**Background**

A publisher of school programming courses needs a small programmable humanoid robot for its class sets. Pupils write its moves, watch it perform them and correct them. Schools buy through yearly tenders, so the price is fixed for a year and guarantee repairs fall on the publisher. It is a middle-priced product. The maker builds electric toys and small geared drives. It assembles by hand with screwdrivers and simple nests, has no welding, and its press shop runs one sheet thickness per product.

**Goals**

- Sixteen driven joints, the number that the course software addresses.
- Walk, dance, kneel, do a nearly full front-to-back split, and raise both arms overhead.
- Joints turn at 300°/s or more without load.
- Carry a 50 g prop strapped to each hand, in any arm position.
- Hold a two-footed crouch for a minute and a one-legged pose for five seconds.
- Pupils can set a pose by moving the limbs; the robot reads each angle to within 2°.
- Run for one hour per charge, at a mean draw of 15 W from a 7.4 V supply.
- Play sound, hear a voice, and show light at the front.

**Constraints**

- 10,000 robots a year.
- Stands, arms hanging, in a locker 400 mm high, 220 mm wide and 150 mm deep.
- No more than 1.7 kg.
- Charges from the schools' 12 V adapters, with a 5.5 × 2.1 mm barrel plug. Data comes by a micro USB type B plug.
- One button on the back stops all motion, even when the program hangs.
- Dry classrooms. It will fall over from standing onto hard floors, often.
- Whatever holds the battery is of a UL 94 V-0 grade.

The designer's answer:

**1. Where the sixteen joints go**

Each leg gets five: hip roll, hip pitch, knee, ankle pitch, ankle roll. Each arm gets three: shoulder pitch, shoulder roll, elbow. A sixth leg joint for turning would leave two per arm, and the arms do most of the dancing. The robot therefore turns by shuffling. The neck gets no motor. It turns ±70° by hand and an O-ring holds it.

**2. What the joints must hold**

I size for 1.7 kg plus two props: 1.8 kg, or 17.7 N.

- Knee: with the shin tipped 65° and the weight over the ankle, 17.7 N × 46 mm × sin 65° = 0.74 N·m on one leg, 0.37 on two.
- Hip roll on one leg: 17.7 N × 25.5 mm = 0.45 N·m.
- Hip pitch in a deep bow, arms hanging: about 1.1 kg centred 85 mm above the axis gives 0.92 N·m, 0.46 per leg, so a full bow can't be held for long.
- Ankle pitch: the foot tips once the weight passes the toe, so at most 17.7 N × 59 mm = 1.04 N·m.
- Ankle roll: likewise at most 17.7 N × 43 mm = 0.76 N·m.
- Shoulder, arm level: the prop takes 0.49 N × 138 mm = 0.07 N·m, and the arm's estimated 160 g about 0.09. Together that is 0.16 N·m. The elbow needs about half.

**3. One servo for every joint**

A servo of half the torque would move the arms. It would also need a second set of three case mouldings and four gears, for six joints of sixteen. One size serves all.

- The motor stalls at 7 mN·m. Four spur stages give 4.8 × 4.82 × 3 × 3.8 = 264. At about 91 % per mesh the output is 7 mN·m × 264 × 0.69 = 1.27 N·m. I rate a third of that, 0.42 N·m, as lasting.
- Speed is 14,500 rpm / 264 = 55 rpm, or 330°/s.
- A worm would save stages but lock, and pupils must push the limbs. Spur gears can be driven back.
- A potentiometer sits on the output shaft, so gear play doesn't enter its reading.
- The output runs in a 6 × 10 × 2.5 ball bearing and a bronze bush. Opposite the horn, at every joint but the shoulder pitch, an acetal idler is the second support.

**4. A sheet frame under loose shells**

Load-bearing plastic would save parts. But glass-filled nylon at about 6 GPa, against aluminium's 70, must be 2.3 times as thick for equal stiffness: 3.4 mm for 1.5 mm. That leaves 0.2 mm between the facing screw heads of the shins. So the frame is 1.5 mm 5052-H32 sheet, and most shells only cover it and take knocks. The servo cases join the sheet parts and carry load too. Some covers carry more than themselves: the forearm's inner side holds the hand, the torso shells hold the head and the battery's tray, and the soles stand on the floor.

Horn and idler faces are 41 mm apart, and so are the case's mounting faces. One yoke and one link plate then repeat: eight yokes, two shoulder yokes and eight link plates.

**5. Hips and ankles from crossed yokes**

Two yokes stand back to back, turned 90°, with half-sheared dowels and four M2 screws. Their axes lie 40 mm apart. Intersecting axes would shorten the leg but need another servo form, and there is height to spare.

The yoke's weak section is the 15 mm strip beside each bend. At stall it sees 3 × 1270 / (15 × 1.5²) = 113 MPa in shear, about the yield of this alloy. At the highest load above, 1.04 N·m, it sees 92 MPa. That leaves too little for falls and years of walking. Sheet of 2 mm would bring stall down to 64 MPa; as the press shop runs one thickness, the whole frame must be worked out anew in it.

**6. Packing the links**

- Legs: the battery's tray is 29.9 mm wide and lies between the hip roll servos. With half a servo on each side, 10.2 mm, that makes 50.3 mm. The legs stand 51 mm apart, which leaves 3.4 mm between the thighs' screw heads.
- Thigh: hip to knee is 59 mm, but two tails of 30 mm face each other. They lean 20° and 40° off the line and pass. A U-shaped bracket joins them.
- Shin and upper arm: 46 mm takes a 30 mm tail and the next servo's nose, which sweeps 13.4 mm.
- Shoulders: the pitch servos stand back to back, 1 mm apart, with no room for a second support. A steel hub carries each arm from one side. With the arm out, the shaft sees about 0.23 N·m over bearings 13.75 mm apart, so the bush takes 17 N.

**7. Power, leads and the stop**

The pack is 7.4 V and 2.2 Ah, 16.3 Wh. Eight board sockets feed two servos each. Each motor is limited to 1.5 A, so a pair stays at the 3 A of plug and fuse. After a second above 0.9 A, or six above 0.5 A, the servo's controller cuts it to 0.5 A, which is the lasting 0.42 N·m. With a lead per servo, four would cross each hip, 14 mm side by side. The cap's posts there leave 11 mm. Two leads pass, and loops give slack at each joint.

The rear button clears a latch that holds the servo supply on, without the controller. There are no brakes, so a stopped robot sinks. Two transistors on each servo board then short its motor, held on by a capacitor that the supply has charged, and this slows the limbs.

**8. Face, voice and falls**

Blue guides light the chest and the face. The microphone listens through the chin, and a 28 mm speaker sits behind the back's grille. Ribs seat the torso shells on the frame, 0.1 mm off its faces. Button and sockets are sunk.

**Making**

- Shells, caps and soles: moulded PC-ABS, mostly 1.4 to 2.4 mm thick. The torso parts through the armholes and the neck hole, so these need no slides.
- Battery tray and torso shells: PC-ABS of V-0 grade.
- Servo cases and horns: PA6-GF30, moulded; the cases and their back covers are of V-0 grade.
- Gears: 640,000 a year in 42CrMo4. In three of the four, a pinion stands directly on the wheel, where a hob can't run out, so these are metal injection moulded. The output gear is made the same way, and all are hardened. The output gear's journal and bearing seat are ground.
- Frame: stamped, with extruded collars that give M2 threads 2.5 mm of metal.
- Bought: motors, potentiometers, bearings, battery, speaker, connectors, screws.

**Assembly and service**

1. Build and centre the servos. Cross the yokes.
2. Build arms and legs with their covers. Screw the four torso servos between the torso plates.
3. Hang the arms. Push the idler in 1 mm, and the yoke clears the horn's 0.8 mm spigot and drops onto it.
4. Push the battery's tray up into the frame, then hang the legs.
5. Fit standoffs and main board, and plug in the leads.
6. Fit chest, head and back. Five screws from behind close the torso.
7. Fit the feet.

A loop in the speaker's lead lets the open back lie beside the robot. By this order a battery change means taking the legs off, so it is a bench job.

**Check against the brief**

- Sixteen joints: met.
- Split: met, 92° forward and 85° back, 177° in all. In the split, the left hip roll and the right knee have their full range only once other joints have moved, so the software must order the moves.
- Arms overhead: met, with 180° at shoulder roll.
- Kneeling: 120° at the knee gives the range; balance to be tested.
- Walking and dancing: to be tested. Gear play is nominally about 0.6° per joint and adds up along the leg.
- Speed: 330°/s at 7.4 V, less what gear drag takes; to be tested. It falls with the voltage, and below about 6.7 V, near the end of a charge, it is under 300°/s. The brief's supply is 7.4 V, and servo speeds are quoted at the rated voltage, so I leave the motor as it is.
- 50 g per hand: met, 0.16 of 0.42 N·m.
- Two-footed crouch: 0.37 of 0.42 N·m; motor heat over a minute to be tested.
- One-legged pose: with a nearly straight knee and no props, the hip needs 15.1 N × 25.5 mm = 0.39 N·m, just inside the lasting rating; to be tested. A deeply bent knee needs 15.1 N × 46 mm × sin 65° = 0.63 N·m, and a cut to 0.5 A after one second would miss the pose. With props the knee needs 0.74 N·m, which takes 0.74 / 1.27 × 1.5 = 0.87 A, and the hip roll 0.45 N·m, so the controllers allow 0.9 A for six seconds; motor heat to be tested.
- Posing by hand, angle within 2°: to be tested. 2° is 0.6 % of the potentiometer's 330°, and such sensors are usually linear to only about 2 %, so each servo must first be calibrated at several angles.
- One hour at 15 W: missed over the pack's life. A new pack gives 16.3 / 15 = 1.09 h, but one that has lost a tenth falls short. It takes a pack of 15 / 0.8 = 18.8 Wh, which still holds 15 Wh with a fifth lost. That is about 4 mm taller, and a screw lies close under the tray, so the shoulders and all above them must go up as much; the locker has the height. The torso's plates, brackets and shells, and the ways of the leads, have to be worked out anew for it.
- Sound, voice, light: fitted; loudness and hearing over motor noise to be tested.
- Locker: met, about 347 × 188 × 117 mm of 400 × 220 × 150.
- Mass: met as drawn, 1.54 of 1.7 kg. The taller pack and thicker sheet add to it; how much is to be worked out.
- Charging plug: met, by a 5.5 × 2.1 mm socket. The charger gives 1.8 A at up to 8.4 V, so it draws at least 1.3 A at 12 V; whether the schools' adapters supply that must be asked. Data plug: met, by an upright socket on the main board, whose mouth stands in the back's opening.
- Stop: met for all driven motion, by the latch. The limp robot still sinks or falls. Each servo board shorts its motor when the supply is cut, so that the limbs sink slowly; how slowly is to be tested. The brief says all motion, so I must ask the buyer whether sinking is allowed; if not, the joints need brakes.
- Falls: to be tested, once the frame is in 2 mm sheet. The one-sided shoulders and the yokes' narrow strips are what I would watch.
- V-0: met, if each grade is rated V-0 at its thinnest wall, 1.2 mm in the tray and 1.1 mm in the servo cases. A V-0 tray alone would miss it, since the torso shells carry the tray and the shoulder servos close its open top. So both shells and the servos' cases and back covers are moulded in V-0 grades as well, and the foam round the pack is silicone, bought to V-0.
- Price and 10,000 a year: not costed, and the handwork on 160,000 servos a year isn't timed. Both are due before release.

The model that follows doesn't have the taller pack or the 2 mm sheet yet, and that holds up its release.

design.py (build123d, millimetres) builds the pieces and their assembly, and ends with product, the parts list, where each made piece names the folder of its shop programs. Its other words: bodies: what moves as one, the first standing still; joins: how the copies of a body hold; joints: a tree, each at 0 in the pose drawn; stops: copies that meet at the end of a range; couples: gears, screws, belts and cables; followers: pushed along until they touch; cables: drawn only; order: each copy with the way it comes from, and how far; show: about six seconds of the product at work; yearly: how many are made in a year; spec: the ratings, loads, sizes and flows of such a product; drives: what moves each axis; tools: tool points with their payload; balances: it walks, flies, swims or balances; tolerances: datums, sizes and fits that matter, by piece. Part 1 of 3:

FILE: design.py
"""It faces -y, and its left is +x."""

import math
from functools import cache

from build123d import *


# ---------------------------------------------------------------- skeleton
HIP_X = 25.5                  # hip roll axes from the middle; the torso's origin lies between them
YOKE = 20                     # from an axis to the back of its yoke; two crossed yokes make a hip or an ankle
THIGH, LINK, SOLE = 59, 46, 21        # hip to knee; knee to ankle and shoulder to elbow; ankle to floor
SHOULDER_X, SEAM_Y, SHOULDER_Z = 68, 2, 61
HEAD_Z = 86.5
HIP_LEAN, KNEE_LEAN, FOOT_LEAN = 20, 40, 6    # the tails of these servos lie off their link's line
POSE = {"left hip roll": 9, "left hip pitch": -92, "left knee": 66, "left ankle pitch": 50, "left ankle roll": -8,
        "right hip roll": -4, "right hip pitch": 77, "right knee": 32, "right ankle pitch": 41, "right ankle roll": 5.7,
        "left shoulder pitch": -5, "left shoulder roll": 83, "left elbow": 7, "right shoulder pitch": -3, "right shoulder roll": 91, "right elbow": -19}
RANGES = {"hip roll": (-10, 60), "hip pitch": (-92, 85), "knee": (0, 120), "ankle pitch": (-65, 65), "ankle roll": (-25, 25),
          "shoulder pitch": (-100, 100), "shoulder roll": (0, 180), "elbow": (-90, 90)}
NECK_TURN = 70

# ---------------------------------------------------------------- servo: output along z, tail along +x
NOSE, TAIL, FLANK = 11, 30, 10
CASE_SEAM, CHEEK, FACE = 13.5, 16.5, 20.5     # joint of the covers; narrow faces; horn, idler and mounting faces
PAD_TIP, PAD_CORNER = 11.5, 19
TIP_HOLE, TAIL_HOLES = (14.5, 0), [(27, 7), (27, -7)]
NOSE_HOLES = [(-8, 7), (-8, -7)]
HORN_D, HUB_R = 19, 7
HORN_BOSS_Z = 15.9                            # the horn's screw bosses run in a recess of the cover
SPIGOT_D, SPIGOT_H, IDLER_FLOAT = 8.5, 0.8, 1        # the horn centres its yoke; the idler slides in by its float, so that the yoke passes over the spigot
FLANK_PAD, FLANK_PAD_H, VENTS = (14.3, 22.3, -12.8, -2.3), 0.2, (16.1, 18.3, 20.5)      # (x, x, z, z) of the raised pad over the motor, and its vents
SOCKET_W, SOCKET_H, SOCKET_DEEP, POLE_PITCH, POLE_BACK, PLUG_OUT = 8, 5.4, 8.2, 2, 6.25, 1.7      # JST PA, three poles, side entry
SOCKET_Y, SOCKET_Z = FLANK - PLUG_OUT, SOCKET_H / 2 - CASE_SEAM
# gear train, 264 : 1, as (module, pinion, wheel) from the motor on
STAGES = [(0.3, 10, 48), (0.3, 11, 53), (0.3, 16, 48), (0.4, 10, 38)]
SHIFT, DEDENDUM, BACKLASH, CENTRE_TOLERANCE = 0.4, 1.35, 0.06, 0.07      # each mesh runs, with a contact ratio over 1, at either end of its centres' tolerance
PIN_X = STAGES[3][0] * sum(STAGES[3][1:]) / 2
MOTOR_X = PIN_X + STAGES[0][0] * sum(STAGES[0][1:]) / 2
PIN_D, JOURNAL_D, SHAFT_D, SEAT_D = 1.5, 2.5, 6, 5
MOTOR_D, MOTOR_LONG = 15, 14
INSULATOR_D, INSULATOR_T, INSULATOR_NOTCH = 15.4, 0.3, 3
BEARING_D, BEARING_W, BUSH_Z = 10, 2.5, (-1.7, 1.3)
DECK = (INSULATOR_T + MOTOR_LONG - CASE_SEAM, 2.1)
WHEEL_Z = [(2.45, 3.55), (4, 5.3), (5.75, 7.75), (8.25, 12)]  # the wheels pass each other with 0.45, three times their end play
END_PLAY, GATE_R, GATE_D, GATE_RECESS = 0.05, 4.3, 1, 0.3     # at each thrust face; the recess in a wheel's web that takes its gate
COVER_LIP, SPLINE_Z = 12.3, (15.1, 17.9)
POT_Z, POT_TAB = (-7.4, -3.4), 3.3
POT_LEGS = [(5.6, -2.54), (5.6, 0), (5.6, 2.54)]
MOTOR_LEGS = [(MOTOR_X, -5.5), (MOTOR_X, 5.5)]
MOTOR_PEGS = [(MOTOR_X, -5), (MOTOR_X, 5)]
SERVO_BOARD_T = 0.8

# ---------------------------------------------------------------- sheet metal
T, BEND_R = 1.5, 1.5
LEG_R, HUB_HOLE = 9.75, 8.6
LIP, LIP_END = 4.5, 17.5
CROSS_R = 4.2
CLEAR, PILOT, M2 = 2.2, 1.6, 2          # holes for 2 mm screws: clearance, in plastic, tapped
COLLAR_D, COLLAR_H = M2 + T, 1          # each tapped hole has an extruded collar
OUTSIDE = FACE + T
FORK = OUTSIDE + 0.1                    # half the width of a U that slides over a servo's pads
DOWEL_D, DOWEL_H = 2.15, 0.8            # half-sheared dowels
SUNK_D, SLEEVE_D, SLEEVE_H = 4, CLEAR + T, 0.9      # countersinks, and plain collars that take a screw's force past a shell
SHOULDER_SERVO_X = 21
BRACKET_HOLES = [(35.5, 34.5), (30.5, 39.5)]    # (x, z) in the torso plates
BATTERY = (25, 60, 28)
BATTERY_Y, BATTERY_Z = -3.3, 15.9
LINER, END_PAD, FOAM_SQUEEZE = 1.5, 2, 0.4      # foam round the battery and at its ends, which leaves it room to swell
CRADLE_WALL, CRADLE_END, CRADLE_PORT_Z, CRADLE_TOP = 1.2, 1.8, 7.5, SHOULDER_Z - TAIL - 0.1      # the battery's tray reaches up to the shoulder servos
CRADLE_Z = BATTERY_Z - BATTERY[2] / 2 - LINER + FOAM_SQUEEZE - CRADLE_WALL
EAR_X, EAR_Z = 28, 77.5                 # the torso plates' upper corners, on which the shells sit
BOARD_Y, BOARD_Z, BOARD_SIZE, BOARD_T = 32, 41.5, (72, 58), 1.6
BOARD_HOLES = [(x, z) for z in (-7.5, 25.5) for x in (-22, 22)]
BOARD_POSTS = [(x, BOARD_Z + z) for x, z in BOARD_HOLES]        # the lower two also take the back's screws
MOUNT_Z, MOUNT_HOLES = -17, [(17, -13), (26, 0), (17, 13)]

# ---------------------------------------------------------------- shells
WALL, THIN, INLAY = 1.8, 1.5, 1.2
CAP_R, CAP_FACE, CAP_RIM = 11.2, 27, 21
DRAFT, BARB = 0.6, 0.35
BOSS_D, WELL_D, SEAT = 4, 4.4, 2        # screw bosses, the wells for screw heads and their floors
TORSO_W, TORSO_TOP, BREAST_Z, CREASE_Z, BELLY_Z, NOTCH_Z = 47, 84, 52, 22, -9, 24.5
TOP_FALL, BELLY_RISE = 0.046, 0.015
COLLAR_Z, COLLAR_BLEND, ARMHOLE_D, NECK_D = 82.5, 1.2, 38, 25
NECK_WAIST, NECK_FLANGE, NECK_STOP = 20.8, (-8.6, -7), (13.8, 15)
SHELL_SCREWS = [(-35, 74.4, 14), (35, 74.4, 14), (0, -4.4, SEAM_Y)]      # (x, z, where the bosses meet)
BUTTON_AT, USB_AT, JACK_AT, SPEAKER_AT = (0, 35), (-22, 49), (12, 25.5), (0, 60)   # (x, z) on the back
CHEST_Y, BACK_Y = -52, 53
LEDGES, FRAME_RIB, NECK_BORE = (-9, 9), 1.4, 7
CHEST_RIBS, BACK_RIBS = [(18, 64), (24.8, 30)], [(x, BOARD_Z + BOARD_SIZE[1] / 2 + 1) for x in (17, 22.5)]      # (x, lower end)
NAPE_SLOT = (14.5, 20, 4.5)             # (x, x, depth) of the slots beside the neck
BUTTON_D, SPEAKER_Y = 9, BACK_Y - 2.8
LIGHT_HOLES = [(-8.5, 0), (8.5, 0)]
CHEST_LIGHT_Y, CHEST_LIGHT_Z, HEAD_LIGHT_AT = -43, 27, (-19, 15.5)
VISOR_Z = 25.7
HEAD_SEAM = [(-45, 19), (-32, 19), (-15, 20.5), (0, 24.5), (15, 30), (28, 33), (38, 33.5), (50, 33.5)]
HEAD_PLAN = [(0, -34), (14, -31.5), (24.5, -19), (27.5, 0), (25, 19), (15, 35), (0, 37)]
HEAD_SCREWS, NECK_SCREWS = [(-13, 17), (13, 17)], [(-7.3, 0), (7.3, 0)]
MIC_Y, MIC_Z, MIC_PORT = -16.5, 6.4, 2.5
FOOT_IN, FOOT_OUT, TOE, HEEL, FOOT_SEAM, INSTEP = -23, 43, -59, 58, -7, 15
WELL, WELL_FLOOR = 26, -3.5
FOOT_SCREWS = [(x, y) for x in (-6, 26) for y in (-40, 40)]
THIGH_IN, THIGH_OUT, THIGH_HEAD = -23.7, 27.5, 5
TRAY_X, TRAY_FLOOR = -11.8, -FLANK - FLANK_PAD_H - 0.05
TRAY_SCREWS = [(y, z) for y in (-18, 18) for z in (-36, -54.5)]
WRIST_Z, PALM_X, KNUCKLE_Z, FINGER_ANGLE = -73, 4.5, -87, 38
HAND_SCREWS = [(y, -82.5) for y in (-12, -4, 4, 12)]
GLUE = 0.03                             # gap round the blue strips
STRIP_BACK = {"chest": -47.8, "head": -30.8, "forearm": 19.3, "thigh": -25.2}      # the flat backs of the blue strips
ROUND = 99                              # a blend that takes up its whole side


# ================================================================ helpers
def polar(r, angle, about=(0, 0)):
    return about[0] + r * math.cos(math.radians(angle)), about[1] + r * math.sin(math.radians(angle))


def turned(point, angle, about=(0, 0)):
    return polar(math.hypot(*point[:2]), angle + math.degrees(math.atan2(point[1], point[0])), about)


def both(half):
    """A symmetric outline from its half at u >= 0."""
    return [*half, *[(-p[0], *p[1:]) for p in half[::-1] if p[0]]]


def sides(half):
    """A symmetric outline from its half at v >= 0."""
    return [*half, *[(p[0], -p[1], *p[2:]) for p in half[::-1] if p[1]]]


def at(axis, level, u, v):
    """The point (u, v) across an axis: (y, z) for X, (x, z) for Y, (x, y) for Z."""
    return Vector({"X": (level, u, v), "Y": (u, level, v), "Z": (u, v, level)}[axis])


def outline(axis, level, points, grow=0.0):
    """A closed wire through corners (u, v) or (u, v, radius), moved outward by grow."""
    flat = [Vector(p[0], p[1]) for p in points]
    hand = math.copysign(1, sum(a.cross(b).Z for a, b in zip(flat, flat[1:] + flat[:1])))
    corners = []
    for k, p in enumerate(flat):
        a, b = (flat[k - 1] - p).normalized(), (flat[(k + 1) % len(flat)] - p).normalized()
        half, middle = math.radians(a.get_angle(b)) / 2, (a + b).normalized()
        convex = math.copysign(1, b.cross(a).Z * hand)
        p = p - middle * (convex * grow / math.sin(half))
        r = max(points[k][2] + convex * grow, 0.1) if len(points[k]) > 2 and points[k][2] else 0
        spots = [p + a * (r / math.tan(half)), p + middle * (r / math.sin(half) - r), p + b * (r / math.tan(half))] if r else [p]
        corners.append([at(axis, level, s.X, s.Y) for s in spots])
    edges = []
    for c, following in zip(corners, corners[1:] + corners[:1]):
        edges += [Edge.make_three_point_arc(*c)] if len(c) > 1 else []
        edges += [Edge.make_line(c[-1], following[0])] if (c[-1] - following[0]).length > 1e-6 else []
    return Wire(edges)


def prism(axis, start, end, points, draft=0.0, grow=0.0):
    """The outline drawn out along an axis; with draft it narrows from start to end."""
    first = outline(axis, start, points, grow)
    if not draft:
        return Solid.extrude(Face(first), at(axis, end - start, 0, 0))
    return Solid.make_loft([first, outline(axis, end, points, grow - abs(end - start) * math.tan(math.radians(draft)))], ruled=True)


def box(u0, u1, v0, v1, r=0):
    return [(u0, v0, r), (u1, v0, r), (u1, v1, r), (u0, v1, r)]


def post(axis, start, end, place, d, draft=0.0):
    """A pin, boss or hole, d across at start; with draft it narrows toward end."""
    plane, length = Plane(at(axis, start, *place[:2]), z_dir=at(axis, end - start, 0, 0)), abs(end - start)
    if not draft:
        return Solid.make_cylinder(d / 2, length, plane)
    return Solid.make_cone(d / 2, d / 2 - length * math.tan(math.radians(draft)), length, plane)


def lead_in(level, out, place, d):
    """A chamfer of 0.3 at the mouth of a bore along z, which opens toward out."""
    return post("Z", level + out * 0.1, level - out * 0.4, place, d + 0.8, 45)


def collars(axis, level, out, places):
    """The collars on a sheet's face at that level."""
    return [post(axis, level - out * 0.1, level + out * COLLAR_H, p, COLLAR_D) for p in places]


def sunk_hole(axis, level, out, place):
    """The hole for a countersunk screw whose head lies at that level and looks along out, and the way to it."""
    return Plane(at(axis, level, *place), z_dir=at(axis, out, 0, 0)) * spun([(0, -2.2), (CLEAR / 2, -2.2), (CLEAR / 2, -0.85), (2.05, 0.1), (2.6, 30), (0, 30)])


def spun(profile):
    """A turned shape about z from (r, z) corners."""
    return Solid.revolve(Face(outline("Y", 0, profile)), 360, Axis.Z)


def cut(*shapes):
    add(list(shapes), mode=Mode.SUBTRACT)


def keep(shape):
    add(shape, mode=Mode.INTERSECT)


def blended(chain, which, closed):
    """The poles that round each corner of a chain; a link is (point, blend across, blend along)."""
    def between(a, b, f):
        return (a[0] + (b[0] - a[0]) * f, *(p + (q - p) * f if max(p, q) < ROUND or p == q else (p, q)[f > 0.5] for p, q in zip(a[1:], b[1:])))
    poles, count = [], len(chain)
    for k in range(count if closed else count - 1):
        a, b = chain[k], chain[(k + 1) % count]
        length = (b[0] - a[0]).length
        first, last = not closed and k == 0, not closed and k == count - 2
        if min(a[which], b[which]) >= ROUND and not (first or last):
            poles += [between(a, b, 0.5), b]
            continue
        f, g = 0 if first else min(a[which] / length, 0.46), 1 if last else 1 - min(b[which] / length, 0.46)
        poles += [between(a, b, f), between(a, b, (f + g) / 2), between(a, b, g)] + [b] * (not last)
    return poles


def sculpt(rows, wall=0.0):
    """A smooth solid over rings of corners (x, y, z, blend across, blend along): facets with blended edges.
    The first and the last ring are flat and are closed. With wall: the same shape that much further in."""
    rings = [[(Vector(p[:3]), p[3], p[4]) for p in row] for row in rows]
    lids = []
    for ring in (rings[0], rings[-1]):
        middle = sum((p[0] for p in ring), Vector()) / len(ring)
        lids.append([(middle + (p[0] - middle) * 0.3, p[1] if p[1] >= ROUND else p[1] * 0.3, p[2]) for p in ring])
    rings = [blended(ring, 1, True) for ring in (lids[0], *rings, lids[1])]
    net = [[p[0] for p in row] for row in zip(*(blended(list(column), 2, False) for column in zip(*rings)))]
    n = len(net[0])
    if wall:
        def facet(i, j):
            return (net[i + 1][(j + 1) % n] - net[i][j]).cross(net[i + 1][j] - net[i][(j + 1) % n]).normalized()
        normals = [[facet(i, j) for j in range(n)] for i in range(len(net) - 1)]
        inward = math.copysign(wall, normals[0][0].dot(net[-1][0] - net[0][0]))
        def moved(i, j):
            near = [normals[a][b] for a in (i - 1, i) if 0 <= a < len(normals) for b in (j - 1, j)]
            mean = sum(near, Vector()) / len(near)
            return net[i][j] + mean * (inward / mean.dot(mean))
        net = [[moved(i, j) for j in range(n)] for i in range(len(net))]
    faces = [Face.make_bezier_surface([[net[i + a][(j + b) % n] for b in range(3)] for a in range(3)]) for i in range(0, len(net) - 1, 2) for j in range(0, n, 2)]
    faces += [Face(Wire([Edge.make_bezier(*(row[(j + b) % n] for b in range(3))) for j in range(0, n, 2)])) for row in (net[0], net[-1])]
    return Solid(Shell(faces)).fix()


def strip(axis, start, end, middle, width, height, top, grow):
    """A light strip's outline: its long edge at top, its ends slanted and rounded."""
    half = [(width / 2, top, 0.4), (width / 2 - abs(height) * 0.8, top - height, 1.2)]
    return prism(axis, start, end, [(middle + p[0], *p[1:]) for p in both(half)], grow=grow)


def inlay(window, form, wall=None):
    """The part of a shell's wall that lies in a window; without wall, it is as deep as the window."""
    with BuildPart() as piece:
        add(window)
        keep(form())
        if wall:
            cut(form(wall))
    return piece.part


# ================================================================ torso shells
def shoulder_line(x, y, across):
    """A corner of the torso's top, which falls away from the seam."""
    return x, y, TORSO_TOP - TOP_FALL * abs(y - SEAM_Y) * (1 if abs(y - SEAM_Y) > 12 else -1), across, 3.5


def belly_line(x, y, across, along):
    """A corner of the torso's underside, which rises from the seam."""
    return x, y, BELLY_Z + BELLY_RISE * abs(y - SEAM_Y) * (1 if abs(y - SEAM_Y) > 12 else -1), across, along


@cache
def chest_form(wall=0.0):
    w, past = TORSO_W, SEAM_Y + 12
    return sculpt([both(row) for row in (
        [belly_line(0, -35, 20, 4), belly_line(29, -33.5, 6, 5), belly_line(w - 7, -24, 6, 12), belly_line(w - 5.5, past, 3, 12)],
        [(0, CHEST_Y, CREASE_Z + 2, 20, 2.5), (35, CHEST_Y + 2, CREASE_Z + 3, 5, 7), (w - 1.2, -28, CREASE_Z, 8, 12), (w + 0.3, past, CREASE_Z, 3, 12)],
        [(0, -43.5, BREAST_Z, 20, 12), (40, -41, BREAST_Z, 3, 12), (w - 0.6, -24, BREAST_Z, 7, 12), (w + 0.3, past, BREAST_Z, 3, 12)],
        [shoulder_line(0, -30, 20), shoulder_line(43.5, -28, 3), shoulder_line(w - 0.5, -18, 4), shoulder_line(w + 0.3, past, 3)])], wall)


@cache
def back_form(wall=0.0):
    w, past = TORSO_W, SEAM_Y - 12
    return sculpt([both(row) for row in (
        [belly_line(0, 36, 20, 5), belly_line(33, 36, 6, 6), belly_line(w - 7, 28, 5, 12), belly_line(w - 5.6, past, 3, 12)],
        [(0, BACK_Y, CREASE_Z, 20, 8), (39, BACK_Y, CREASE_Z, 5, 10), (w - 1.4, 42, CREASE_Z, 7, 12), (w + 0.3, past, CREASE_Z, 3, 12)],
        [(0, BACK_Y, BREAST_Z, 20, 12), (41, BACK_Y, BREAST_Z, 4, 12), (w - 1.2, 45, BREAST_Z, 5, 12), (w + 0.3, past, BREAST_Z, 3, 12)],
        [shoulder_line(0, BACK_Y, 20), shoulder_line(43, BACK_Y, 2.5), shoulder_line(w - 1.3, 48, 3), shoulder_line(w + 0.3, past, 3)])], wall)


def front_of_seam(side=1):
    return prism("Y", SEAM_Y, SEAM_Y - 90 * side, box(-90, 90, -60, 120))


def flank_notches():
    """The openings in which the hip yokes swing and the leg leads leave."""
    profile = prism("X", -80, 80, [(-44, -40), (-27, -2, 10), (-21, NOTCH_Z - 1.3, 8), (SEAM_Y, NOTCH_Z), (21, NOTCH_Z - 1.1, 7), (24.8, 8, 12), (27.5, -40)])
    return [profile & prism("Z", -45, 30, [(s * 14, -50), (s * 11, SEAM_Y), (s * 14, 54), (s * 85, 54), (s * 85, -50)]) for s in (-1, 1)]


def collar(grow=0.0):
    """The sunk collar in front of the neck, which runs down the breast."""
    mouth = prism("Y", -45, SEAM_Y + 1, both([(16.5, 71, 3), (28.5, 92)]), 2, grow)
    return mouth - prism("X", -40, 40, [(-41.5, 50), (-26, COLLAR_Z - 4, 7), (-15, COLLAR_Z - 0.17, 12), (12, COLLAR_Z + 0.1), (12, 50)], grow=-grow)


def nape(grow=0.0):
    """Behind the neck the collar runs out in the falling top."""
    return prism("Y", SEAM_Y - 1, 60, both([(21.2, COLLAR_Z + 0.01, 1), (26.6, 92)]), -DRAFT, grow)


def arm_and_neck_holes():
    return [post("X", s * 40, s * 80, (SEAM_Y, SHOULDER_Z), ARMHOLE_D) for s in (-1, 1)] + [post("Z", 79, 120, (0, SEAM_Y), NECK_WAIST + 0.4)]


def frame_ribs(s):
    """The ribs in which a shell seats a torso plate: on its face, over its ears, and beside them with a web to the flank."""
    face, past, web, half = s * (OUTSIDE + 0.1), s * (FACE - 1.5), SHELL_SCREWS[0][1], FRAME_RIB / 2
    ribs = []
    for k in (-1, 1):
        for x, foot in BACK_RIBS if s > 0 else CHEST_RIBS:
            ribs += [prism("Y", tip, s * 60, box(k * x - half, k * x + half, low, 90), -DRAFT) for tip, low in ((face, foot), (past, EAR_Z + 0.1))]
        beside = box(k * (EAR_X + 0.1), k * (EAR_X + 0.1 + FRAME_RIB), web - 3, web + half + 0.05)
        ribs += [prism("Y", past, s * 60, beside, -DRAFT), prism("Y", past, past - s * 0.6, beside, 20), prism("Y", past, s * 60, box(k * (EAR_X + 1), k * 60, web - half + 0.05, web + half), -DRAFT)]
    return ribs


def battery_ledges(tip, s):
    """Two ribs under the battery's tray."""
    top = CRADLE_Z - 0.05 - (BATTERY[1] / 2 - abs(tip - BATTERY_Y) + END_PAD + CRADLE_END) * math.tan(math.radians(DRAFT))
    return [prism("Y", tip, s * 60, box(x - 0.6, x + 0.6, BELLY_Z, top), -DRAFT) for x in LEDGES]


def belly_web(s, half):
    """Joins the lowest screw boss to the wall."""
    return prism("Y", SEAM_Y, s * 60, box(-half, half, BELLY_Z, SHELL_SCREWS[2][1]), -DRAFT)


def chest_window(back=-40, grow=0.0):
    return strip("Y", -60, back, 0, 23, 3, CREASE_Z + 1.2, grow)


def make_chest():
    lamp_posts = [(x, CHEST_LIGHT_Z) for x, _ in LIGHT_HOLES]
    bosses = [post("Y", y, -60, (x, z), 3.7, -DRAFT) for x, z, y in SHELL_SCREWS]
    with BuildPart() as room:
        add(chest_form(WALL))
        cut(collar(WALL), *battery_ledges(BATTERY_Y - BATTERY[1] / 2, -1))
        cut(*frame_ribs(-1))
        cut(*bosses, belly_web(-1, 1.7))
        cut(*[post("Y", CHEST_LIGHT_Y, -60, p, BOSS_D, -1) for p in lamp_posts])
        cut(*[prism("Y", SEAM_Y + 1, -60, box(s * NECK_STOP[0], s * NECK_STOP[1], HEAD_Z + NECK_FLANGE[0], COLLAR_Z), -DRAFT) for s in (-1, 1)])   # stops for the neck
    with BuildPart() as chest:
        add(chest_form())
        cut(room.part)
        keep(front_of_seam() + bosses[:2])
        cut(collar())
        fillet(chest.edges(Select.NEW).filter_by_position(Axis.Y, CHEST_Y, SEAM_Y - 0.1), COLLAR_BLEND)
        cut(*flank_notches(), *arm_and_neck_holes(), chest_window())
        cut(*[post("Y", y + 1, y - 16, (x, z), PILOT + 0.1, 0.5) for x, z, y in SHELL_SCREWS])
        cut(*[post("Y", CHEST_LIGHT_Y + 1, CHEST_LIGHT_Y - 5, p, PILOT) for p in lamp_posts])
    return chest.part


def make_chest_light():
    return inlay(chest_window(STRIP_BACK["chest"], -GLUE), chest_form)


BACK_SCREWS = [*SHELL_SCREWS, *[(x, z, BOARD_Y + BOARD_T) for x, z in BOARD_POSTS[:2]]]
JACK_H = 14.5
USB_WELL_Y, JACK_WELL_Y = BOARD_Y + 8.5, BOARD_Y + BOARD_T + JACK_H + 1.4


def back_wells(wall=0.0):
    """The wells for five screws, a micro USB plug (10.6 x 8.5 at most) and the charger's plug; with wall, what stands round them."""
    wells = [post("Y", y + SEAT * (1 - wall), 70, (x, z), WELL_D + 2.4 * wall, -DRAFT) for x, z, y in BACK_SCREWS]
    return [*wells, prism("Y", USB_WELL_Y - 1.2 * wall, 70, box(USB_AT[0] - 6, USB_AT[0] + 6, USB_AT[1] - 4.6, USB_AT[1] + 4.6, 1.5), -1, 1.3 * wall),
            post("Y", JACK_WELL_Y - 1.2 * wall, 70, JACK_AT, 12 + 2.6 * wall, -3)]


def well_gussets(x, z, y):
    """Three gussets brace each well that is screwed to the frame."""
    blades = [prism("Y", y, 60, plan, -DRAFT) for plan in (box(x - 15, x + 15, z - 0.7, z + 0.7), box(x - 0.7, x + 0.7, z - 15, z))]
    return [blade & post("Y", y + 1, 60, (x, z), WELL_D + 2, -20) for blade in blades]


def nape_slots():
    return [prism("Y", SEAM_Y - 1, SEAM_Y + NAPE_SLOT[2], box(s * NAPE_SLOT[0], s * NAPE_SLOT[1], 79, 90), 3) for s in (-1, 1)]


def make_back():
    with BuildPart() as room:
        add(back_form(WALL))
        cut(nape(WALL), *battery_ledges(SEAM_Y, 1))
        cut(*frame_ribs(1))
        cut(*back_wells(1), belly_web(1, 3.1))
        cut(*[gusset for screw in BACK_SCREWS[3:] for gusset in well_gussets(*screw)])
        cut(post("Y", BACK_Y - 5, 60, SPEAKER_AT, 30.6, -1) - post("Y", SPEAKER_Y, 40, SPEAKER_AT, 28.2, -1) - post("Y", 61, 40, SPEAKER_AT, 24.5))    # the speaker's seat
    with BuildPart() as back:
        add(back_form())
        cut(room.part)
        keep(front_of_seam(-1))
        cut(nape())
        cut(*flank_notches(), *arm_and_neck_holes(), *back_wells(), *nape_slots())
        cut(*[post("Y", y - 1, y + 3, (x, z), CLEAR) for x, z, y in BACK_SCREWS])
        cut(prism("Y", USB_WELL_Y - 2, USB_WELL_Y + 2, box(USB_AT[0] - 4.3, USB_AT[0] + 4.3, USB_AT[1] - 1.9, USB_AT[1] + 1.9, 0.6)))   # micro USB type B
        grille = [SPEAKER_AT, *[polar(r, 360 * k / n, SPEAKER_AT) for r, n in ((4.7, 6), (9.4, 12)) for k in range(n)]]
        cut(post("Y", JACK_WELL_Y - 2, 60, JACK_AT, 7), *[post("Y", BACK_Y - 2.5, 60, p, d) for p, d in [(BUTTON_AT, BUTTON_D + 0.4), *[(g, 2.6) for g in grille]]])
    return back.part


def cradle_form(walls=0):
    """The outside of the battery's tray; with walls = 1, its inside."""
    grow = (CRADLE_TOP - BATTERY_Z) * math.tan(math.radians(CASE_DRAFT)) - FOAM_SQUEEZE
    w, length = BATTERY[0] / 2 + LINER + grow + CRADLE_WALL * (1 - walls), BATTERY[1] / 2 + END_PAD + grow + CRADLE_END * (1 - walls)
    return prism("Z", CRADLE_TOP, CRADLE_Z + CRADLE_WALL * walls, box(-w, w, BATTERY_Y - length, BATTERY_Y + length, 2 - walls), CASE_DRAFT)


def battery_port():
    """The leads and their plugs pass here."""
    return prism("Z", CRADLE_Z - 1, CRADLE_PORT_Z, box(-6, 6, BATTERY_Y + BATTERY[1] / 2 - 3, 45, 1), 3)


def make_battery_tray():
    """It lies in the torso plates' notches, between its four stops, and on the shells' ledges."""
    with BuildPart() as tray:
        add(cradle_form())
        add([prism("Z", CRADLE_TOP, PAD_CORNER, box(-BAY_X - 1.3, BAY_X + 1.3, s * (OUTSIDE + 0.1), s * (OUTSIDE + 1.5)), CASE_DRAFT) for s in (-1, 1)])
        cut(cradle_form(1))
        cut(battery_port())
    return tray.part


SWITCH_H, SWITCH_TRAVEL, BUTTON_PLAY, BUTTON_SUNK = 7, 0.25, 0.4, 0.2
BUTTON_Y = BOARD_Y + BOARD_T + SWITCH_H + BUTTON_PLAY
BUTTON_COLLAR = BACK_Y - WALL - BUTTON_Y


def make_button():
    """The power and stop button, sunk so that a fall misses it; its stem reaches the switch on the main board."""
    r, z, top = BUTTON_D / 2, BUTTON_COLLAR, BUTTON_COLLAR + WALL - BUTTON_SUNK
    with BuildPart() as button:
        add(spun([(0, 0), (1.5, 0), (1.65, z + 0.6), (r - 1.4, z + 0.6), (r - 1.35, z - 1.2), (r + 1.1, z - 1.2), (r + 1.1, z), (r, z), (r - 0.05, top, 0.6), (0, top)]))
    return button.part


# ================================================================ head and neck
def seam_z(y):
    (y0, z0), (y1, z1) = next(pair for pair in zip(HEAD_SEAM, HEAD_SEAM[1:]) if y <= pair[1][0])
    return z0 + (z1 - z0) * (y - y0) / (y1 - y0)


def head_ring(wide, long, shift, height):
    return both([(x * wide, y * long + shift, height(y), ROUND, ROUND) for x, y in HEAD_PLAN])


def near_seam(ring):
    return [(*p[:4], 3) for p in ring]


@cache
def crown_form(wall=0.0):
    return sculpt([near_seam(head_ring(1.04, 1.04, 0, lambda y: 2 + 0.25 * y)), near_seam(head_ring(1.05, 1.04, 0, lambda y: seam_z(y) - 6)),
                   head_ring(0.95, 0.96, -0.5, lambda y: seam_z(y) + 9), head_ring(0.79, 0.77, 0, lambda y: 48 + 0.12 * y - 0.005 * y * y),
                   head_ring(0.55, 0.42, 3, lambda y: 54 + 0.04 * y)], wall)


@cache
def jaw_form(wall=0.0):
    return sculpt([head_ring(0.56, 0.5, 0.5, lambda y: -0.5), head_ring(0.8, 0.78, -0.5, lambda y: 7.5 + 0.07 * y + 0.002 * y * y),
                   head_ring(0.95, 0.95, -0.3, lambda y: seam_z(y) - 8), near_seam(head_ring(1.037, 1.037, 0.2, lambda y: seam_z(y) + 6)),
                   near_seam(head_ring(1.04, 1.04, 0, lambda y: 46 + 0.25 * y))], wall)


def above_seam(side=1):
    line = Edge.make_spline([(-45, y, z) for y, z in HEAD_SEAM])
    a, b = line @ 0, line @ 1
    corners = [b, b + Vector(0, 30, 0), Vector(-45, b.Y + 30, 25 + 80 * side), Vector(-45, a.Y - 30, 25 + 80 * side), a - Vector(0, 30, 0), a]
    return Solid.extrude(Face(Wire([line, *(Edge.make_line(p, q) for p, q in zip(corners, corners[1:]))])), (90, 0, 0))


VISOR = both([(0, -53, 27), (17.5, -46, 14), (25.3, -22, 40), (19.6, 12, 90), (27.3, 63, 6)])      # as seen from inside the head, 40 away
CHIN_Z, CHIN = 10.2, both([(0, -32.2, 12), (12, -25, 9), (13.5, -9, 1), (6, -13.8, 12)])


def visor_seat(grow=0.0):
    """A pyramid from the middle of the head, so that its walls stand square to the skin."""
    rings = [outline("Z", 40 * k, [[k * v for v in p] for p in VISOR], grow) for k in (0.3, 1.3)]
    return Pos(0, 0, 15) * Rot(20, 0, 0) * Solid.make_loft(rings, ruled=True) & prism("Z", VISOR_Z - grow, 90, box(-60, 60, -80, 80))


def chin_seat(grow=0.0):
    return prism("Z", CHIN_Z + grow, -15, CHIN, -3, grow - 0.15)


def head_window(back=-22, grow=0.0):
    return strip("Y", -45, back, 0, 22, -3, seam_z(-32) - 0.3, grow)


def make_crown():
    with BuildPart() as room:
        add(crown_form(2 * INLAY))
        cut(*[post("Z", seam_z(p[1]) - 2, 70, p, 4.2, -0.6) for p in HEAD_SCREWS])
    with BuildPart() as crown:
        add(crown_form())
        cut(room.part)
        keep(above_seam() + [post("Z", 20, 40, p, 6) for p in HEAD_SCREWS])
        cut(visor_seat() - crown_form(INLAY))
        cut(head_window(), *[post("Z", 20, 42, p, PILOT + 0.15, 0.5) for p in HEAD_SCREWS])
    return crown.part


def make_visor():
    return inlay(visor_seat(-0.05), crown_form, INLAY)


def make_head_light():
    return inlay(head_window(STRIP_BACK["head"], -GLUE) & prism("Z", seam_z(-32) + 0.1, 30, box(-20, 20, -50, 0)), crown_form)


def make_touch_foil():
    """The touch electrode, stuck inside the back of the crown."""
    return inlay(prism("Y", 10, 50, box(-9, 9, 36, 44, 1)), lambda wall=0.0: crown_form(2 * INLAY + wall), 0.15)


def jaw_wells(wall=0.0):
    """The wells for the two screws that hold the crown; with wall, what stands round them."""
    return [post("Z", seam_z(p[1]) - 2 - SEAT * (1 - wall), -20, p, WELL_D + 2.6 * wall, -DRAFT) for p in HEAD_SCREWS]


def make_jaw():
    lights = [(x, HEAD_LIGHT_AT[0]) for x, _ in LIGHT_HOLES]
    with BuildPart() as room:
        add(jaw_form(2 * INLAY))
        cut(*jaw_wells(1))
        cut(*[post("Z", HEAD_LIGHT_AT[1], -10, p, 4, -1) for p in lights])       # posts for the light board
        cut(post("Z", MIC_Z + 2, -10, (0, MIC_Y), 8.4, -1), post("Z", 2.6, -10, (0, 0), 23, -20))
    with BuildPart() as jaw:
        add(jaw_form())
        cut(room.part)
        keep(above_seam(-1))
        cut(chin_seat() - jaw_form(INLAY))
        cut(*jaw_wells(), post("Z", 0.6, -10, (0, 0), NECK_D - 0.5, -3), post("Z", MIC_Z, 20, (0, MIC_Y), 6.1))
        cut(*[post("Z", -5, 40, p, CLEAR) for p in (*HEAD_SCREWS, *NECK_SCREWS)], post("Z", -5, 9, (0, 0), NECK_BORE), post("Z", -5, 12, (0, MIC_Y), MIC_PORT))
        cut(*[post("Z", HEAD_LIGHT_AT[1] + 1, HEAD_LIGHT_AT[1] - 5, p, PILOT + 0.08, 0.6) for p in lights])
    return jaw.part


def make_chin():
    with BuildPart() as chin:
        add(chin_seat(-0.05))
        keep(jaw_form())
        cut(jaw_form(INLAY))
        cut(post("Z", -5, 12, (0, MIC_Y), MIC_PORT), post("Z", 0.6, -10, (0, 0), NECK_D - 0.5, -3))
    return chin.part


def make_neck():
    """The torso's top lies in its groove, over an O-ring that keeps the head set; a lug behind ends the turn."""
    r, waist, bore, (low, high), seat = NECK_D / 2, NECK_WAIST / 2, NECK_WAIST / 2 - 1.5, NECK_FLANGE, COLLAR_Z - HEAD_Z
    with BuildPart() as neck:
        add(spun([(NECK_BORE / 2, 0.6), (r - 0.3, 0.6), (r, seat), (waist, seat), (waist, high), (r + 0.5, high), (r + 0.5, low), (bore, low), (bore - 0.15, -1.2, 0.8), (NECK_BORE / 2, -1.2)]))
        add(prism("Z", low, high, [polar(12, NECK_TURN), *[polar(NECK_STOP[1] + 0.3, a) for a in (NECK_TURN, 90, 180 - NECK_TURN)], polar(12, 180 - NECK_TURN)]))
        add([post("Z", -1, -6, p, BOSS_D + 0.2, 1) for p in NECK_SCREWS])
        cut(*[post("Z", 1, -7, p, PILOT) for p in NECK_SCREWS])
    return neck.part


# ================================================================ caps on yokes and link plates: axis along z
SNAP_X = 12.5


def cap_windows():
    """Above each barb is a window, through which a slide forms it."""
    return [prism("Y", s * (LEG_R - 0.6), s * 40, box(SNAP_X - 2, SNAP_X + 2, FACE - 0.05, OUTSIDE), -1) for s in (-1, 1)]


def cap_shell(plan, wall=0.0):
    body = prism("Z", CAP_RIM - wall, CAP_FACE - wall, plan, 1, -wall)
    return body.fillet(2.4 - wall, body.faces().sort_by(Axis.Z)[-1].edges())


def cap_hooks():
    """The sheet's edge lies between a ledge and a barb, on a tab that hangs from the rim."""
    top, foot, edge = CAP_RIM + 0.5, FACE - 1.3, LEG_R + 0.05
    tab = [(CAP_R - 0.02, top), (edge, top), (edge, foot), (CAP_R - 0.02, foot)]
    barb = [(edge + 0.3, FACE - 0.05), (LEG_R - BARB, FACE - 0.05), (LEG_R - BARB, FACE - 0.4), (edge + 0.3, foot)]
    ledge = [(edge + 0.3, CAP_FACE - 1), (LEG_R - BARB - 0.1, CAP_FACE - 1), (LEG_R - BARB - 0.05, OUTSIDE), (edge + 0.3, OUTSIDE)]
    return [prism("X", SNAP_X - w, SNAP_X + w, [(s * y, z) for y, z in shape]) for s in (-1, 1) for w, shape in ((1.9, barb), (1.95, ledge), (3, tab))]


def lead_notch(start, end, half, top=CAP_FACE - 1.8):
    """A notch in a cap's rim, for the leads or for the yoke's bend."""
    return prism("Z", CAP_RIM - 2, top, box(start, end, -half, half), 3)


CAP_WALL = CAP_R - LEG_R - 0.05
YOKE_CAP = sides([(-CAP_R, CAP_R, CAP_R - 0.3), (YOKE - T, CAP_R, 2.6)])
SHIN_CAP = sides([(-CAP_R, CAP_R, CAP_R - 0.3), (LINK - PAD_CORNER + 0.8, CAP_R, 5), (LINK - 8.9, 0, 9)])
YOKE_CAP_NOTCHES, SHIN_CAP_NOTCHES = [(16.2, 40, 8.4), (15.7, 40, 20, OUTSIDE + 0.1), (-30, -8, 4.1)], [(29, 55, 5.5), (-30, -8, 3)]


def make_yoke_cap():
    with BuildPart() as cap:
        add(cap_shell(YOKE_CAP))
        cut(cap_shell(YOKE_CAP, CAP_WALL))
        cut(*[lead_notch(*notch) for notch in YOKE_CAP_NOTCHES])
        add(cap_hooks())
        cut(*cap_windows())
        for y in (-HUB_R, HUB_R):          # pegs in the two free hub holes
            add([post("Z", OUTSIDE, CAP_FACE - 1, (0, y), 3, -1), post("Z", OUTSIDE, FACE + SPIGOT_H + 0.05, (0, y), CLEAR - 0.1, 3)])
    return cap.part


def make_shin_cap():
    with BuildPart() as cap:
        add(cap_shell(SHIN_CAP))
        cut(cap_shell(SHIN_CAP, CAP_WALL))
        cut(*[lead_notch(*notch) for notch in SHIN_CAP_NOTCHES])
        add(cap_hooks())
        cut(*cap_windows())
        add([post("Z", OUTSIDE, CAP_FACE - 1, (x, y), 2, -1) for x in (7, 24.5) for y in (-6.5, 6.5)])        # feet on the plate
    return cap.part


# ================================================================ arm covers: x outward, the arm runs down -z
ELBOW_PEAK = (17.6, -21)
ELBOW_PLAN = [(-CAP_R, -20.5, 3), (11.5, -11, 3), (*ELBOW_PEAK, 3), (CAP_R, -30.5, 6), (CAP_R, -LINK - CAP_R, CAP_R - 0.4), (-CAP_R, -LINK - CAP_R, CAP_R - 0.4)]
ELBOW_RIBS = [-TAIL_HOLES[0][0] + 2.8, -TAIL_HOLES[0][0] - 2.8, -36, HUB_R / 2 - LINK]      # they bear on the plates, and the first two take the tail screws' heads between them
ELBOW_PADS = [ELBOW_RIBS[1:3], (ELBOW_RIBS[3] + 0.6, ELBOW_RIBS[3] - 0.6)]      # the ribs' feet, which carry the barbs between the screws' heads
ELBOW_BARB, ELBOW_RIB_Y = 0.7, OUTSIDE + 0.05


def elbow_room():
    """The room under the bridge, and the hollow of each cheek between its ribs; all are open on the inner side."""
    roof = [(-30, 3), (FLANK + 0.3, 3), (FLANK + 0.3, -12.6), (15.4, -21, 1.2), (FLANK + 0.3, -28.7), (-30, -29.4)]
    inside, rim, end = CAP_FACE - THIN - 0.1, LEG_R + 0.05, -LINK - LEG_R - 0.1
    under = prism("Y", -30, 30, roof) & prism("Z", 4, -70, sides([(-35, CAP_RIM + 0.45), (20, CAP_RIM - 0.15)]))
    between = prism("Z", -20, -70, sides([(-35, CAP_RIM + 0.45), (FLANK + 0.3, CAP_RIM - 0.05)])) + prism("Z", -30, -70, box(0, 25, -CAP_RIM + 0.1, CAP_RIM - 0.1))
    hollow = prism("Z", 4, -70, sides([(-35, inside + 0.35), (20, inside - 0.25)])) & prism("Y", -30, 30, [(-35, 3), (rim, 3), (rim, -13), (15, -20.5, 1.2), (rim, -28), (rim, end, LEG_R - 0.1), (-35, end - 0.5)])
    ribs = [elbow_rib(s, z, z) for s in (-1, 1) for z in ELBOW_RIBS]
    pads = [elbow_rib(s, *span).cut(prism("Z", 0, -60, [(x, s * (ELBOW_RIB_Y + y)) for x, y in ((-21, 0.9), (17, 1.3), (17, 9), (-21, 9))])) for s in (-1, 1) for span in ELBOW_PADS]
    return under.fuse(between, hollow.cut(*ribs).cut(*pads))


def elbow_rib(s, top, bottom):
    return prism("Y", s * ELBOW_RIB_Y, s * 30, [(-20, bottom - 0.5), (16, bottom - 0.85), (16, top + 0.85), (-20, top + 0.5)])


def elbow_barbs():
    """They catch behind the plates' inner edges, with a lead-in of 37 degrees."""
    catch, tip = -LEG_R - 0.05, OUTSIDE - ELBOW_BARB
    barb = [(catch, ELBOW_RIB_Y + 0.3), (catch, tip), (catch - 0.4, tip), (-CAP_R, ELBOW_RIB_Y), (-CAP_R, ELBOW_RIB_Y + 0.3)]
    return [prism("Z", top + 0.55, bottom - 0.55, [(x, s * y) for x, y in barb]) for s in (-1, 1) for top, bottom in ELBOW_PADS]


def make_elbow_cover():
    half = prism("Y", 0, CAP_FACE, ELBOW_PLAN, 0.55, 0.25)
    half = half.fillet(2, half.faces().sort_by(Axis.Y)[-1].edges())
    with BuildPart() as cover:
        add(half)
        mirror(about=Plane.XZ)
        cut(elbow_room())
        add(elbow_barbs())
    return cover.part


@cache
def forearm_form(wall=0.0):
    def row(u, top, base, edge, along, crown=1.0):
        return sides([(top, 0, -u, 14, along), (top - crown, edge, -u, 6, along), (-18, base, -u, 3, along)])
    return sculpt([row(-16, 11.4, 19, 17, 3, 0.6), row(9, 15.5, 21.7, 20, 5, 0.6), row(22, 18, 25.4, 23.4, 5), row(58, 24.5, 27, 22.6, 8),
                   row(71, 26, 25.5, 20, 3, 1.6), row(87, 9.5, 17, 13, 3)], wall)


def forearm_edge():
    """All that lies on the arm's side of the shell's rim."""
    return prism("Y", -60, 60, [(-50, 40), (40, 40), (40, 9.5), (12.5, 8.5), (10.4, 6, 3), (10.2, -9, 8), (4, -14.5, 8), (TRAY_FLOOR, -19, 2), (TRAY_FLOOR, -64, 9),
                                (1, -67.2, 10), (12.2, -68.3, 3), (12.2, -120), (-50, -120)])


def forearm_window(back=12, grow=0.0):
    return strip("X", back, 30, 0, 21, 2.6, -73, grow)


def make_forearm_shell():
    with BuildPart() as room:
        add(forearm_form(THIN))
        cut(*[post("X", TRAY_FLOOR, 30, p, 4, -0.55) for p in TRAY_SCREWS])
    with BuildPart() as shell:
        add(forearm_form())
        cut(room.part)
        cut(forearm_edge(), forearm_window())
        cut(*[post("X", -FLANK - 1, 7, p, PILOT + 0.1, 0.5) for p in TRAY_SCREWS])
    return shell.part


def make_forearm_strip():
    return inlay(forearm_window(STRIP_BACK["forearm"], -GLUE), forearm_form)


TRAY_TONGUE, TRAY_RIBS, TRAY_GUSSETS, TRAY_HOLES = PALM_X - 3, (-13, -6.5, 0, 6.5, 13), (-6.5, 6.5), [(-2.5, -21), (2.5, -21)]
TRAY_SIDE = [(TRAY_X, -17), (TRAY_FLOOR, -17), (TRAY_FLOOR, -59.3, 3), (PALM_X, -63.6, 2), (PALM_X, -90), (TRAY_TONGUE, -90), (TRAY_TONGUE, -64.6, 1), (TRAY_X, -60.7, 4.4)]


def tray_ear_holes(s):
    return Compound([sunk_hole("Y", s * (OUTSIDE + 0.05), s, (y, -x)) for x, y in TAIL_HOLES])


def make_forearm_tray():
    """The black inner side of the forearm: two ears on the elbow servo, and a tongue for the hand."""
    with BuildPart() as tray:
        add(prism("Y", -25, 25, TRAY_SIDE))
        keep(prism("X", TRAY_X, 8, both([(22.4, -17.5, 2), (23.6, -57, 6), (16, -66.5, 3), (9, -66.6, 1), (9, WRIST_Z - 8, 8.5)]), 1))
        for s in (-1, 1):
            ear = prism("X", TRAY_X + 0.5, 9.8, box(s * (FACE - 0.02), s * (OUTSIDE + 0.3), -57, -22.5), 0.55)
            add(ear & prism("Y", -30, 30, [(-15, -20), (12, -20), (12, -28.8), (TRAY_FLOOR - 0.6, -56), (-15, -56)]))      # it runs out in a gusset
        ribbed = prism("Y", -20, 20, [(TRAY_FLOOR - 0.5, -31), (TRAY_FLOOR + 3, -33), (PALM_X - 0.3, -56), (PALM_X - 0.3, -64.3), (TRAY_FLOOR - 0.5, -60)])
        add([prism("X", TRAY_X, PALM_X, box(y - 0.7, y + 0.7, -70, -25), 0.55) & ribbed for y in TRAY_RIBS])      # they carry the wrist's step
        gusseted = prism("Y", -20, 20, [(-7, -61.3), (TRAY_TONGUE + 0.5, -64), (TRAY_TONGUE + 0.5, -77), (TRAY_TONGUE - 2.5, -76), (-7, -64)])
        add([prism("X", PALM_X, TRAY_X, box(y - 0.9, y + 0.9, -85, -55), 0.55) & gusseted for y in TRAY_GUSSETS])      # and these the tongue
        add(prism("X", TRAY_X + 0.2, TRAY_X - 0.5, box(-21.5, 21.5, -58.6, -57, 0.7), 25))      # the ridge across the bend
        add(post("X", PALM_X - 0.5, PALM_X + 1.2, (-6, WRIST_Z + 3), 2, 2))      # keys the hand plate
        cut(tray_ear_holes(-1), tray_ear_holes(1), post("X", 0, 9, (0, WRIST_Z), CLEAR), *[post("X", -13, -9, p, CLEAR) for p in (*TRAY_SCREWS, *TRAY_HOLES)])
    return tray.part


HAND_W, HAND_BACK, FINGER_GAPS = 18, 11.9, (-8.5, 0, 8.5)
KNUCKLE, FINGER_END = (HAND_BACK, -90.5), (-6.5, -116)      # (x, z): the back of the fingers runs from the one toward the other


def hand_form(wall=0.0):
    back = prism("Y", -30, 30, [(-30, -60), (HAND_BACK, -60), (*KNUCKLE, 4), FINGER_END, (-30, FINGER_END[1])], grow=-wall)
    body = back & prism("X", -6, 20, box(-HAND_W - 0.3, HAND_W + 0.3, -120, -50), 1.2, -wall)
    top = [e for e in body.edges() if e.center().X > -5 and abs(e.center().Y) > 10 and e.center().Z < -62]
    return body.fillet(2 - wall, top)


def hand_edge():
    return prism("Y", -50, 50, [(-40, -40), (40, -40), (40, -66.2), (0, -68.4), (0, -81, 2), (4.6, -87.8, 3), (-3, -100.5, 2), (-3, -106, 1), (40, -108.5), (40, -130), (-40, -130)])

def make_hand():
    with BuildPart() as room:
        add(hand_form(THIN))
        cut(*[post("X", PALM_X + T, 20, p, 4, -1) for p in HAND_SCREWS])
    with BuildPart() as hand:
        add(hand_form())
        cut(room.part, hand_edge())
        cut(*[post("X", PALM_X, HAND_BACK - 0.9, p, PILOT) for p in HAND_SCREWS])
        slope = Plane(at("Y", 0, *KNUCKLE), x_dir=(0, 1, 0), z_dir=at("Y", 0, *FINGER_END) - at("Y", 0, *KNUCKLE))
        cut(*[slope * prism("Z", 7, 30, [(y - 0.9, 1), (y + 0.9, 1), (y, -0.5)]) & prism("Y", -20, 20, [(-10, -97), (20, -95), (20, -120), (-10, -120)]) for y in FINGER_GAPS])      # the gaps between four fingers
    return hand.part


# ================================================================ thigh shells, left: the thigh runs down -z
def hip_spot(x, y):
    """A point of the hip pitch servo, as (y, z) of the thigh; the servo's +y is forward."""
    return turned((x, -y), -90 - HIP_LEAN)


def knee_spot(x, y):
    return turned((x, y), 90 + KNEE_LEAN, (0, -THIGH))


THIGH_SCREWS = [hip_spot(*TAIL_HOLES[0]), knee_spot(*TAIL_HOLES[0]), knee_spot(*TAIL_HOLES[1])]
THIGH_SEAM = [(-7.5, 20), (-10.5, -17), (-16.8, -36.5, 9), (-8, -50), (-6, -100)]


@cache
def thigh_front_form(wall=0.0):
    def row(x, lean, back, along):
        ring = [(4, -4, 3), (-18.5 + back, -4, 3), (-31.5 + back, -42.5, 3), (-9 + back * 1.3, -71, 3), (4, -71, 3)]
        return [(x + lean * (y + 23), y, z, across, along) for y, z, across in ring]
    return sculpt([row(THIGH_IN, -0.011, 0.8, 4), row(1, 0, 0, 18), row(THIGH_OUT, 0.02, 1.2, 7)], wall)


@cache
def thigh_rear_form(wall=0.0):
    def row(x, lean, along):
        ring = [(-26, -6, 3), (10.6, -6, 3), (0.6, -34, 4), (1.6, -42, 2), (9, -54, 2), (-26, -54, 3)]
        return [(x + lean * (y + 12), y, z, across, along) for y, z, across in ring]
    return sculpt([row(THIGH_IN - 0.13, 0.011, 2.2), row(THIGH_OUT + 0.22, -0.02, 3.5)], wall)


def before_seam(side=1):
    return prism("X", -70, 70, [*THIGH_SEAM, (-80 * side, -100), (-80 * side, 20)])


def thigh_edges():
    """The top edge, the arch round the knee, and the scoop into which the hip swings."""
    top = prism("X", -60, 60, [(40, -20.3), (-11, -17.6), (-70, -12), (-70, 30), (40, 30)])
    knee = prism("X", -60, 60, [(40, -39), (1, -41.5), (-5, -45.5, 6), (-13.6, -51, 11), (-14.4, -63.5), (-70, -66.5), (-70, -110), (40, -110)])
    scoop = prism("Y", -75, -11, box(-17.5, 18.5, -34.5, 20, 9), 2, 1.6)
    return top, knee, scoop


def thigh_window(back=-20, grow=0.0):
    return strip("Y", -45, back, 1, 23, 2.6, -46, grow)


def thigh_screw_holes(screws):
    """The wall snaps over the bracket's collars, and the screws' flat heads trap it there."""
    seat = -FORK - SLEEVE_H
    return [post("X", seat, -60, p, THIGH_HEAD + 0.2, -1) + post("X", -20, seat, p, SLEEVE_D + 0.1) for p in screws]


def thigh_groove():
    """By the knee the wall is too stiff to snap, so there the collar slides in along a groove."""
    y, z = THIGH_SCREWS[1]
    return prism("Y", y, y + 14, box(-FORK - SLEEVE_H + 0.4, -FORK + 1, z - SLEEVE_D / 2, z + SLEEVE_D / 2), -DRAFT)


HOOK_AT, HOOK_D, HOOK_X, THIGH_RIBS = THIGH_SCREWS[2], SLEEVE_D, (25.45, 26.1), ((-28.5, -11.5), (-38.6, -12.5))      # (z, y of its end) of each rib


def thigh_hook():
    """An arm of the front shell's outer wall, whose barb snaps into a socket in the rear shell's."""
    (y, z), (face, top) = HOOK_AT, HOOK_X
    arm = prism("Y", y + HOOK_D / 2, -40, box(face - 1.2, THIGH_OUT, z - 1.8, z + 1.8), -0.55) & thigh_front_form(THIN / 2)
    arm = arm.cut(prism("X", face, 30, box(-30, 0, z - 5, z + 5)) & before_seam(-1))
    ramp = prism("Z", z - 3, z + 3, [(face - 0.5, y - 3), (top, y - 3), (top, y - 0.4), (face - 0.5, y + 2.8)])
    return arm, post("X", face - 0.3, top, HOOK_AT, HOOK_D - 0.2) & ramp


def thigh_ribs():
    """They stand the outer wall on the bracket, and their ends back the rear shell."""
    ribs = [prism("Y", end, -40, box(FORK + 0.2, THIGH_OUT, z - 0.55, z + 0.55), -0.55) & thigh_front_form(THIN / 2) for z, end in THIGH_RIBS]
    return [rib.cut(prism("X", HOOK_X[1], 30, box(-30, 0, -60, 0)) & before_seam(-1)) for rib in ribs]


def make_left_thigh_front():
    with BuildPart() as shell:
        add(thigh_front_form())
        cut(thigh_front_form(THIN))
        keep(before_seam())
        cut(*thigh_edges())
        add([*thigh_hook(), *thigh_ribs()])
        cut(thigh_window(), thigh_groove(), *thigh_screw_holes(THIGH_SCREWS[:2]))
    return shell.part


def thigh_socket():
    return post("X", -21, HOOK_X[1] + 0.1, HOOK_AT, HOOK_D)


def make_left_thigh_rear():
    with BuildPart() as shell:
        add(thigh_rear_form())
        cut(thigh_rear_form(THIN).cut(prism("Y", -17, 10, box(HOOK_X[0] + 0.05, 30, HOOK_AT[1] - 2.9, HOOK_AT[1] + 2.9), -0.55)))
        keep(before_seam(-1))
        cut(*thigh_edges()[:2])
        cut(*thigh_screw_holes(THIGH_SCREWS[2:]), thigh_socket())
    return shell.part


def make_right_thigh_front():
    return mirror(make_left_thigh_front(), Plane.YZ)


def make_right_thigh_rear():
    return mirror(make_left_thigh_rear(), Plane.YZ)


def make_left_thigh_strip():
    return inlay(thigh_window(STRIP_BACK["thigh"], -GLUE), thigh_front_form)


def make_right_thigh_strip():
    return mirror(make_left_thigh_strip(), Plane.YZ)


# ================================================================ foot, left: its origin is on the ankle roll axis
FOOT_MIDDLE = (FOOT_IN + FOOT_OUT) / 2


def foot_ring(inset, z, along, corner=13):
    a, b, c, d = FOOT_IN + inset, FOOT_OUT - inset, TOE + inset, HEEL - inset
    return [(x, y, z, across, along) for x, y, across in ((a, c, corner), (b, c, corner), (b, -WELL, 6), (b, WELL, 6), (b, d, corner), (a, d, corner), (a, WELL, 6), (a, -WELL, 6))]


@cache
def foot_form(wall=0.0):
    shoulder = [(-14, -53, 3, 9, 2.5), (35, -53, 3, 9, 2.5), (29.5, -WELL + 2, 14.5, 3, 2), (29.5, WELL - 2, 14.5, 3, 2),
                (34, 52, 5, 9, 2.5), (-14, 52, 5, 9, 2.5), (-15, WELL - 2, 14.5, 3, 2), (-15, -WELL + 2, 14.5, 3, 2)]
    ridge = [(x, y, INSTEP + 1.2, 3, 2) for x, y in ((-8, -23), (22, -23), (24, -12), (24, 12), (22, 23), (-8, 23), (-10, 12), (-10, -12))]
    return sculpt([foot_ring(-0.9, -16, 3), foot_ring(0.35, FOOT_SEAM + 3.5, 2.5), shoulder, ridge], wall)


@cache
def sole_form(wall=0.0):
    def ring(side, end, z, along):
        return [(x, y, z, 13, along) for x, y in ((FOOT_IN + side, TOE + end), (FOOT_OUT - side, TOE + end), (FOOT_OUT - side, HEEL - end), (FOOT_IN + side, HEEL - end))]
    return sculpt([ring(1.3, 2.3, -SOLE, 3.6), ring(0.3, 0.4, -13, 3), ring(-0.45, -0.6, 2, 3)], wall)


def above_sole(side=1):
    return prism("Z", FOOT_SEAM, FOOT_SEAM + 60 * side, box(-60, 80, -100, 100))


def well(grow=0.0):
    return prism("X", -60, 80, both([(WELL - 0.4, WELL_FLOOR), (WELL + 1.5, 40)]), grow=grow)


def gate_relief(y):
    """Room in the seam for what is left of the other shell's gate."""
    return prism("Z", FOOT_SEAM - 0.4, FOOT_SEAM + 0.4, box(FOOT_MIDDLE - 3, FOOT_MIDDLE + 3, y - 4, y + 4))


def make_left_foot():
    with BuildPart() as room:
        add(foot_form(WALL))
        cut(well(THIN), *[post("Z", FOOT_SEAM - 1, 30, p, 4.2, -0.6) for p in FOOT_SCREWS])
    with BuildPart() as foot:
        add(foot_form())
        cut(room.part)
        keep(above_sole())
        cut(well(), gate_relief(HEEL))
        cut(prism("Z", -10, 0, box(-12.5, 33, -WELL + 1.2, WELL - 1.2, 1)), post("Z", -10, 0, (-12, -SOCKET_Z), 8))      # for the servo and its lead
        cut(*[post("Z", FOOT_SEAM - 1, 3, p, PILOT + 0.1, 0.5) for p in FOOT_SCREWS])
    return foot.part


def pad_seat(grow=0.0):
    front = prism("Y", TOE - 30, TOE + 14, [(FOOT_MIDDLE + p[0], *p[1:]) for p in both([(20.5, -12.7, 6), (36, -34)])], grow=grow)
    return front & prism("X", -60, 80, [(TOE - 40, 0), (TOE + 8.5, 0), (TOE + 11.5, -40), (TOE - 40, -40)], grow=grow)


HEEL_PAD = Pos(FOOT_IN + FOOT_OUT, TOE + HEEL) * Rot(0, 0, 180)
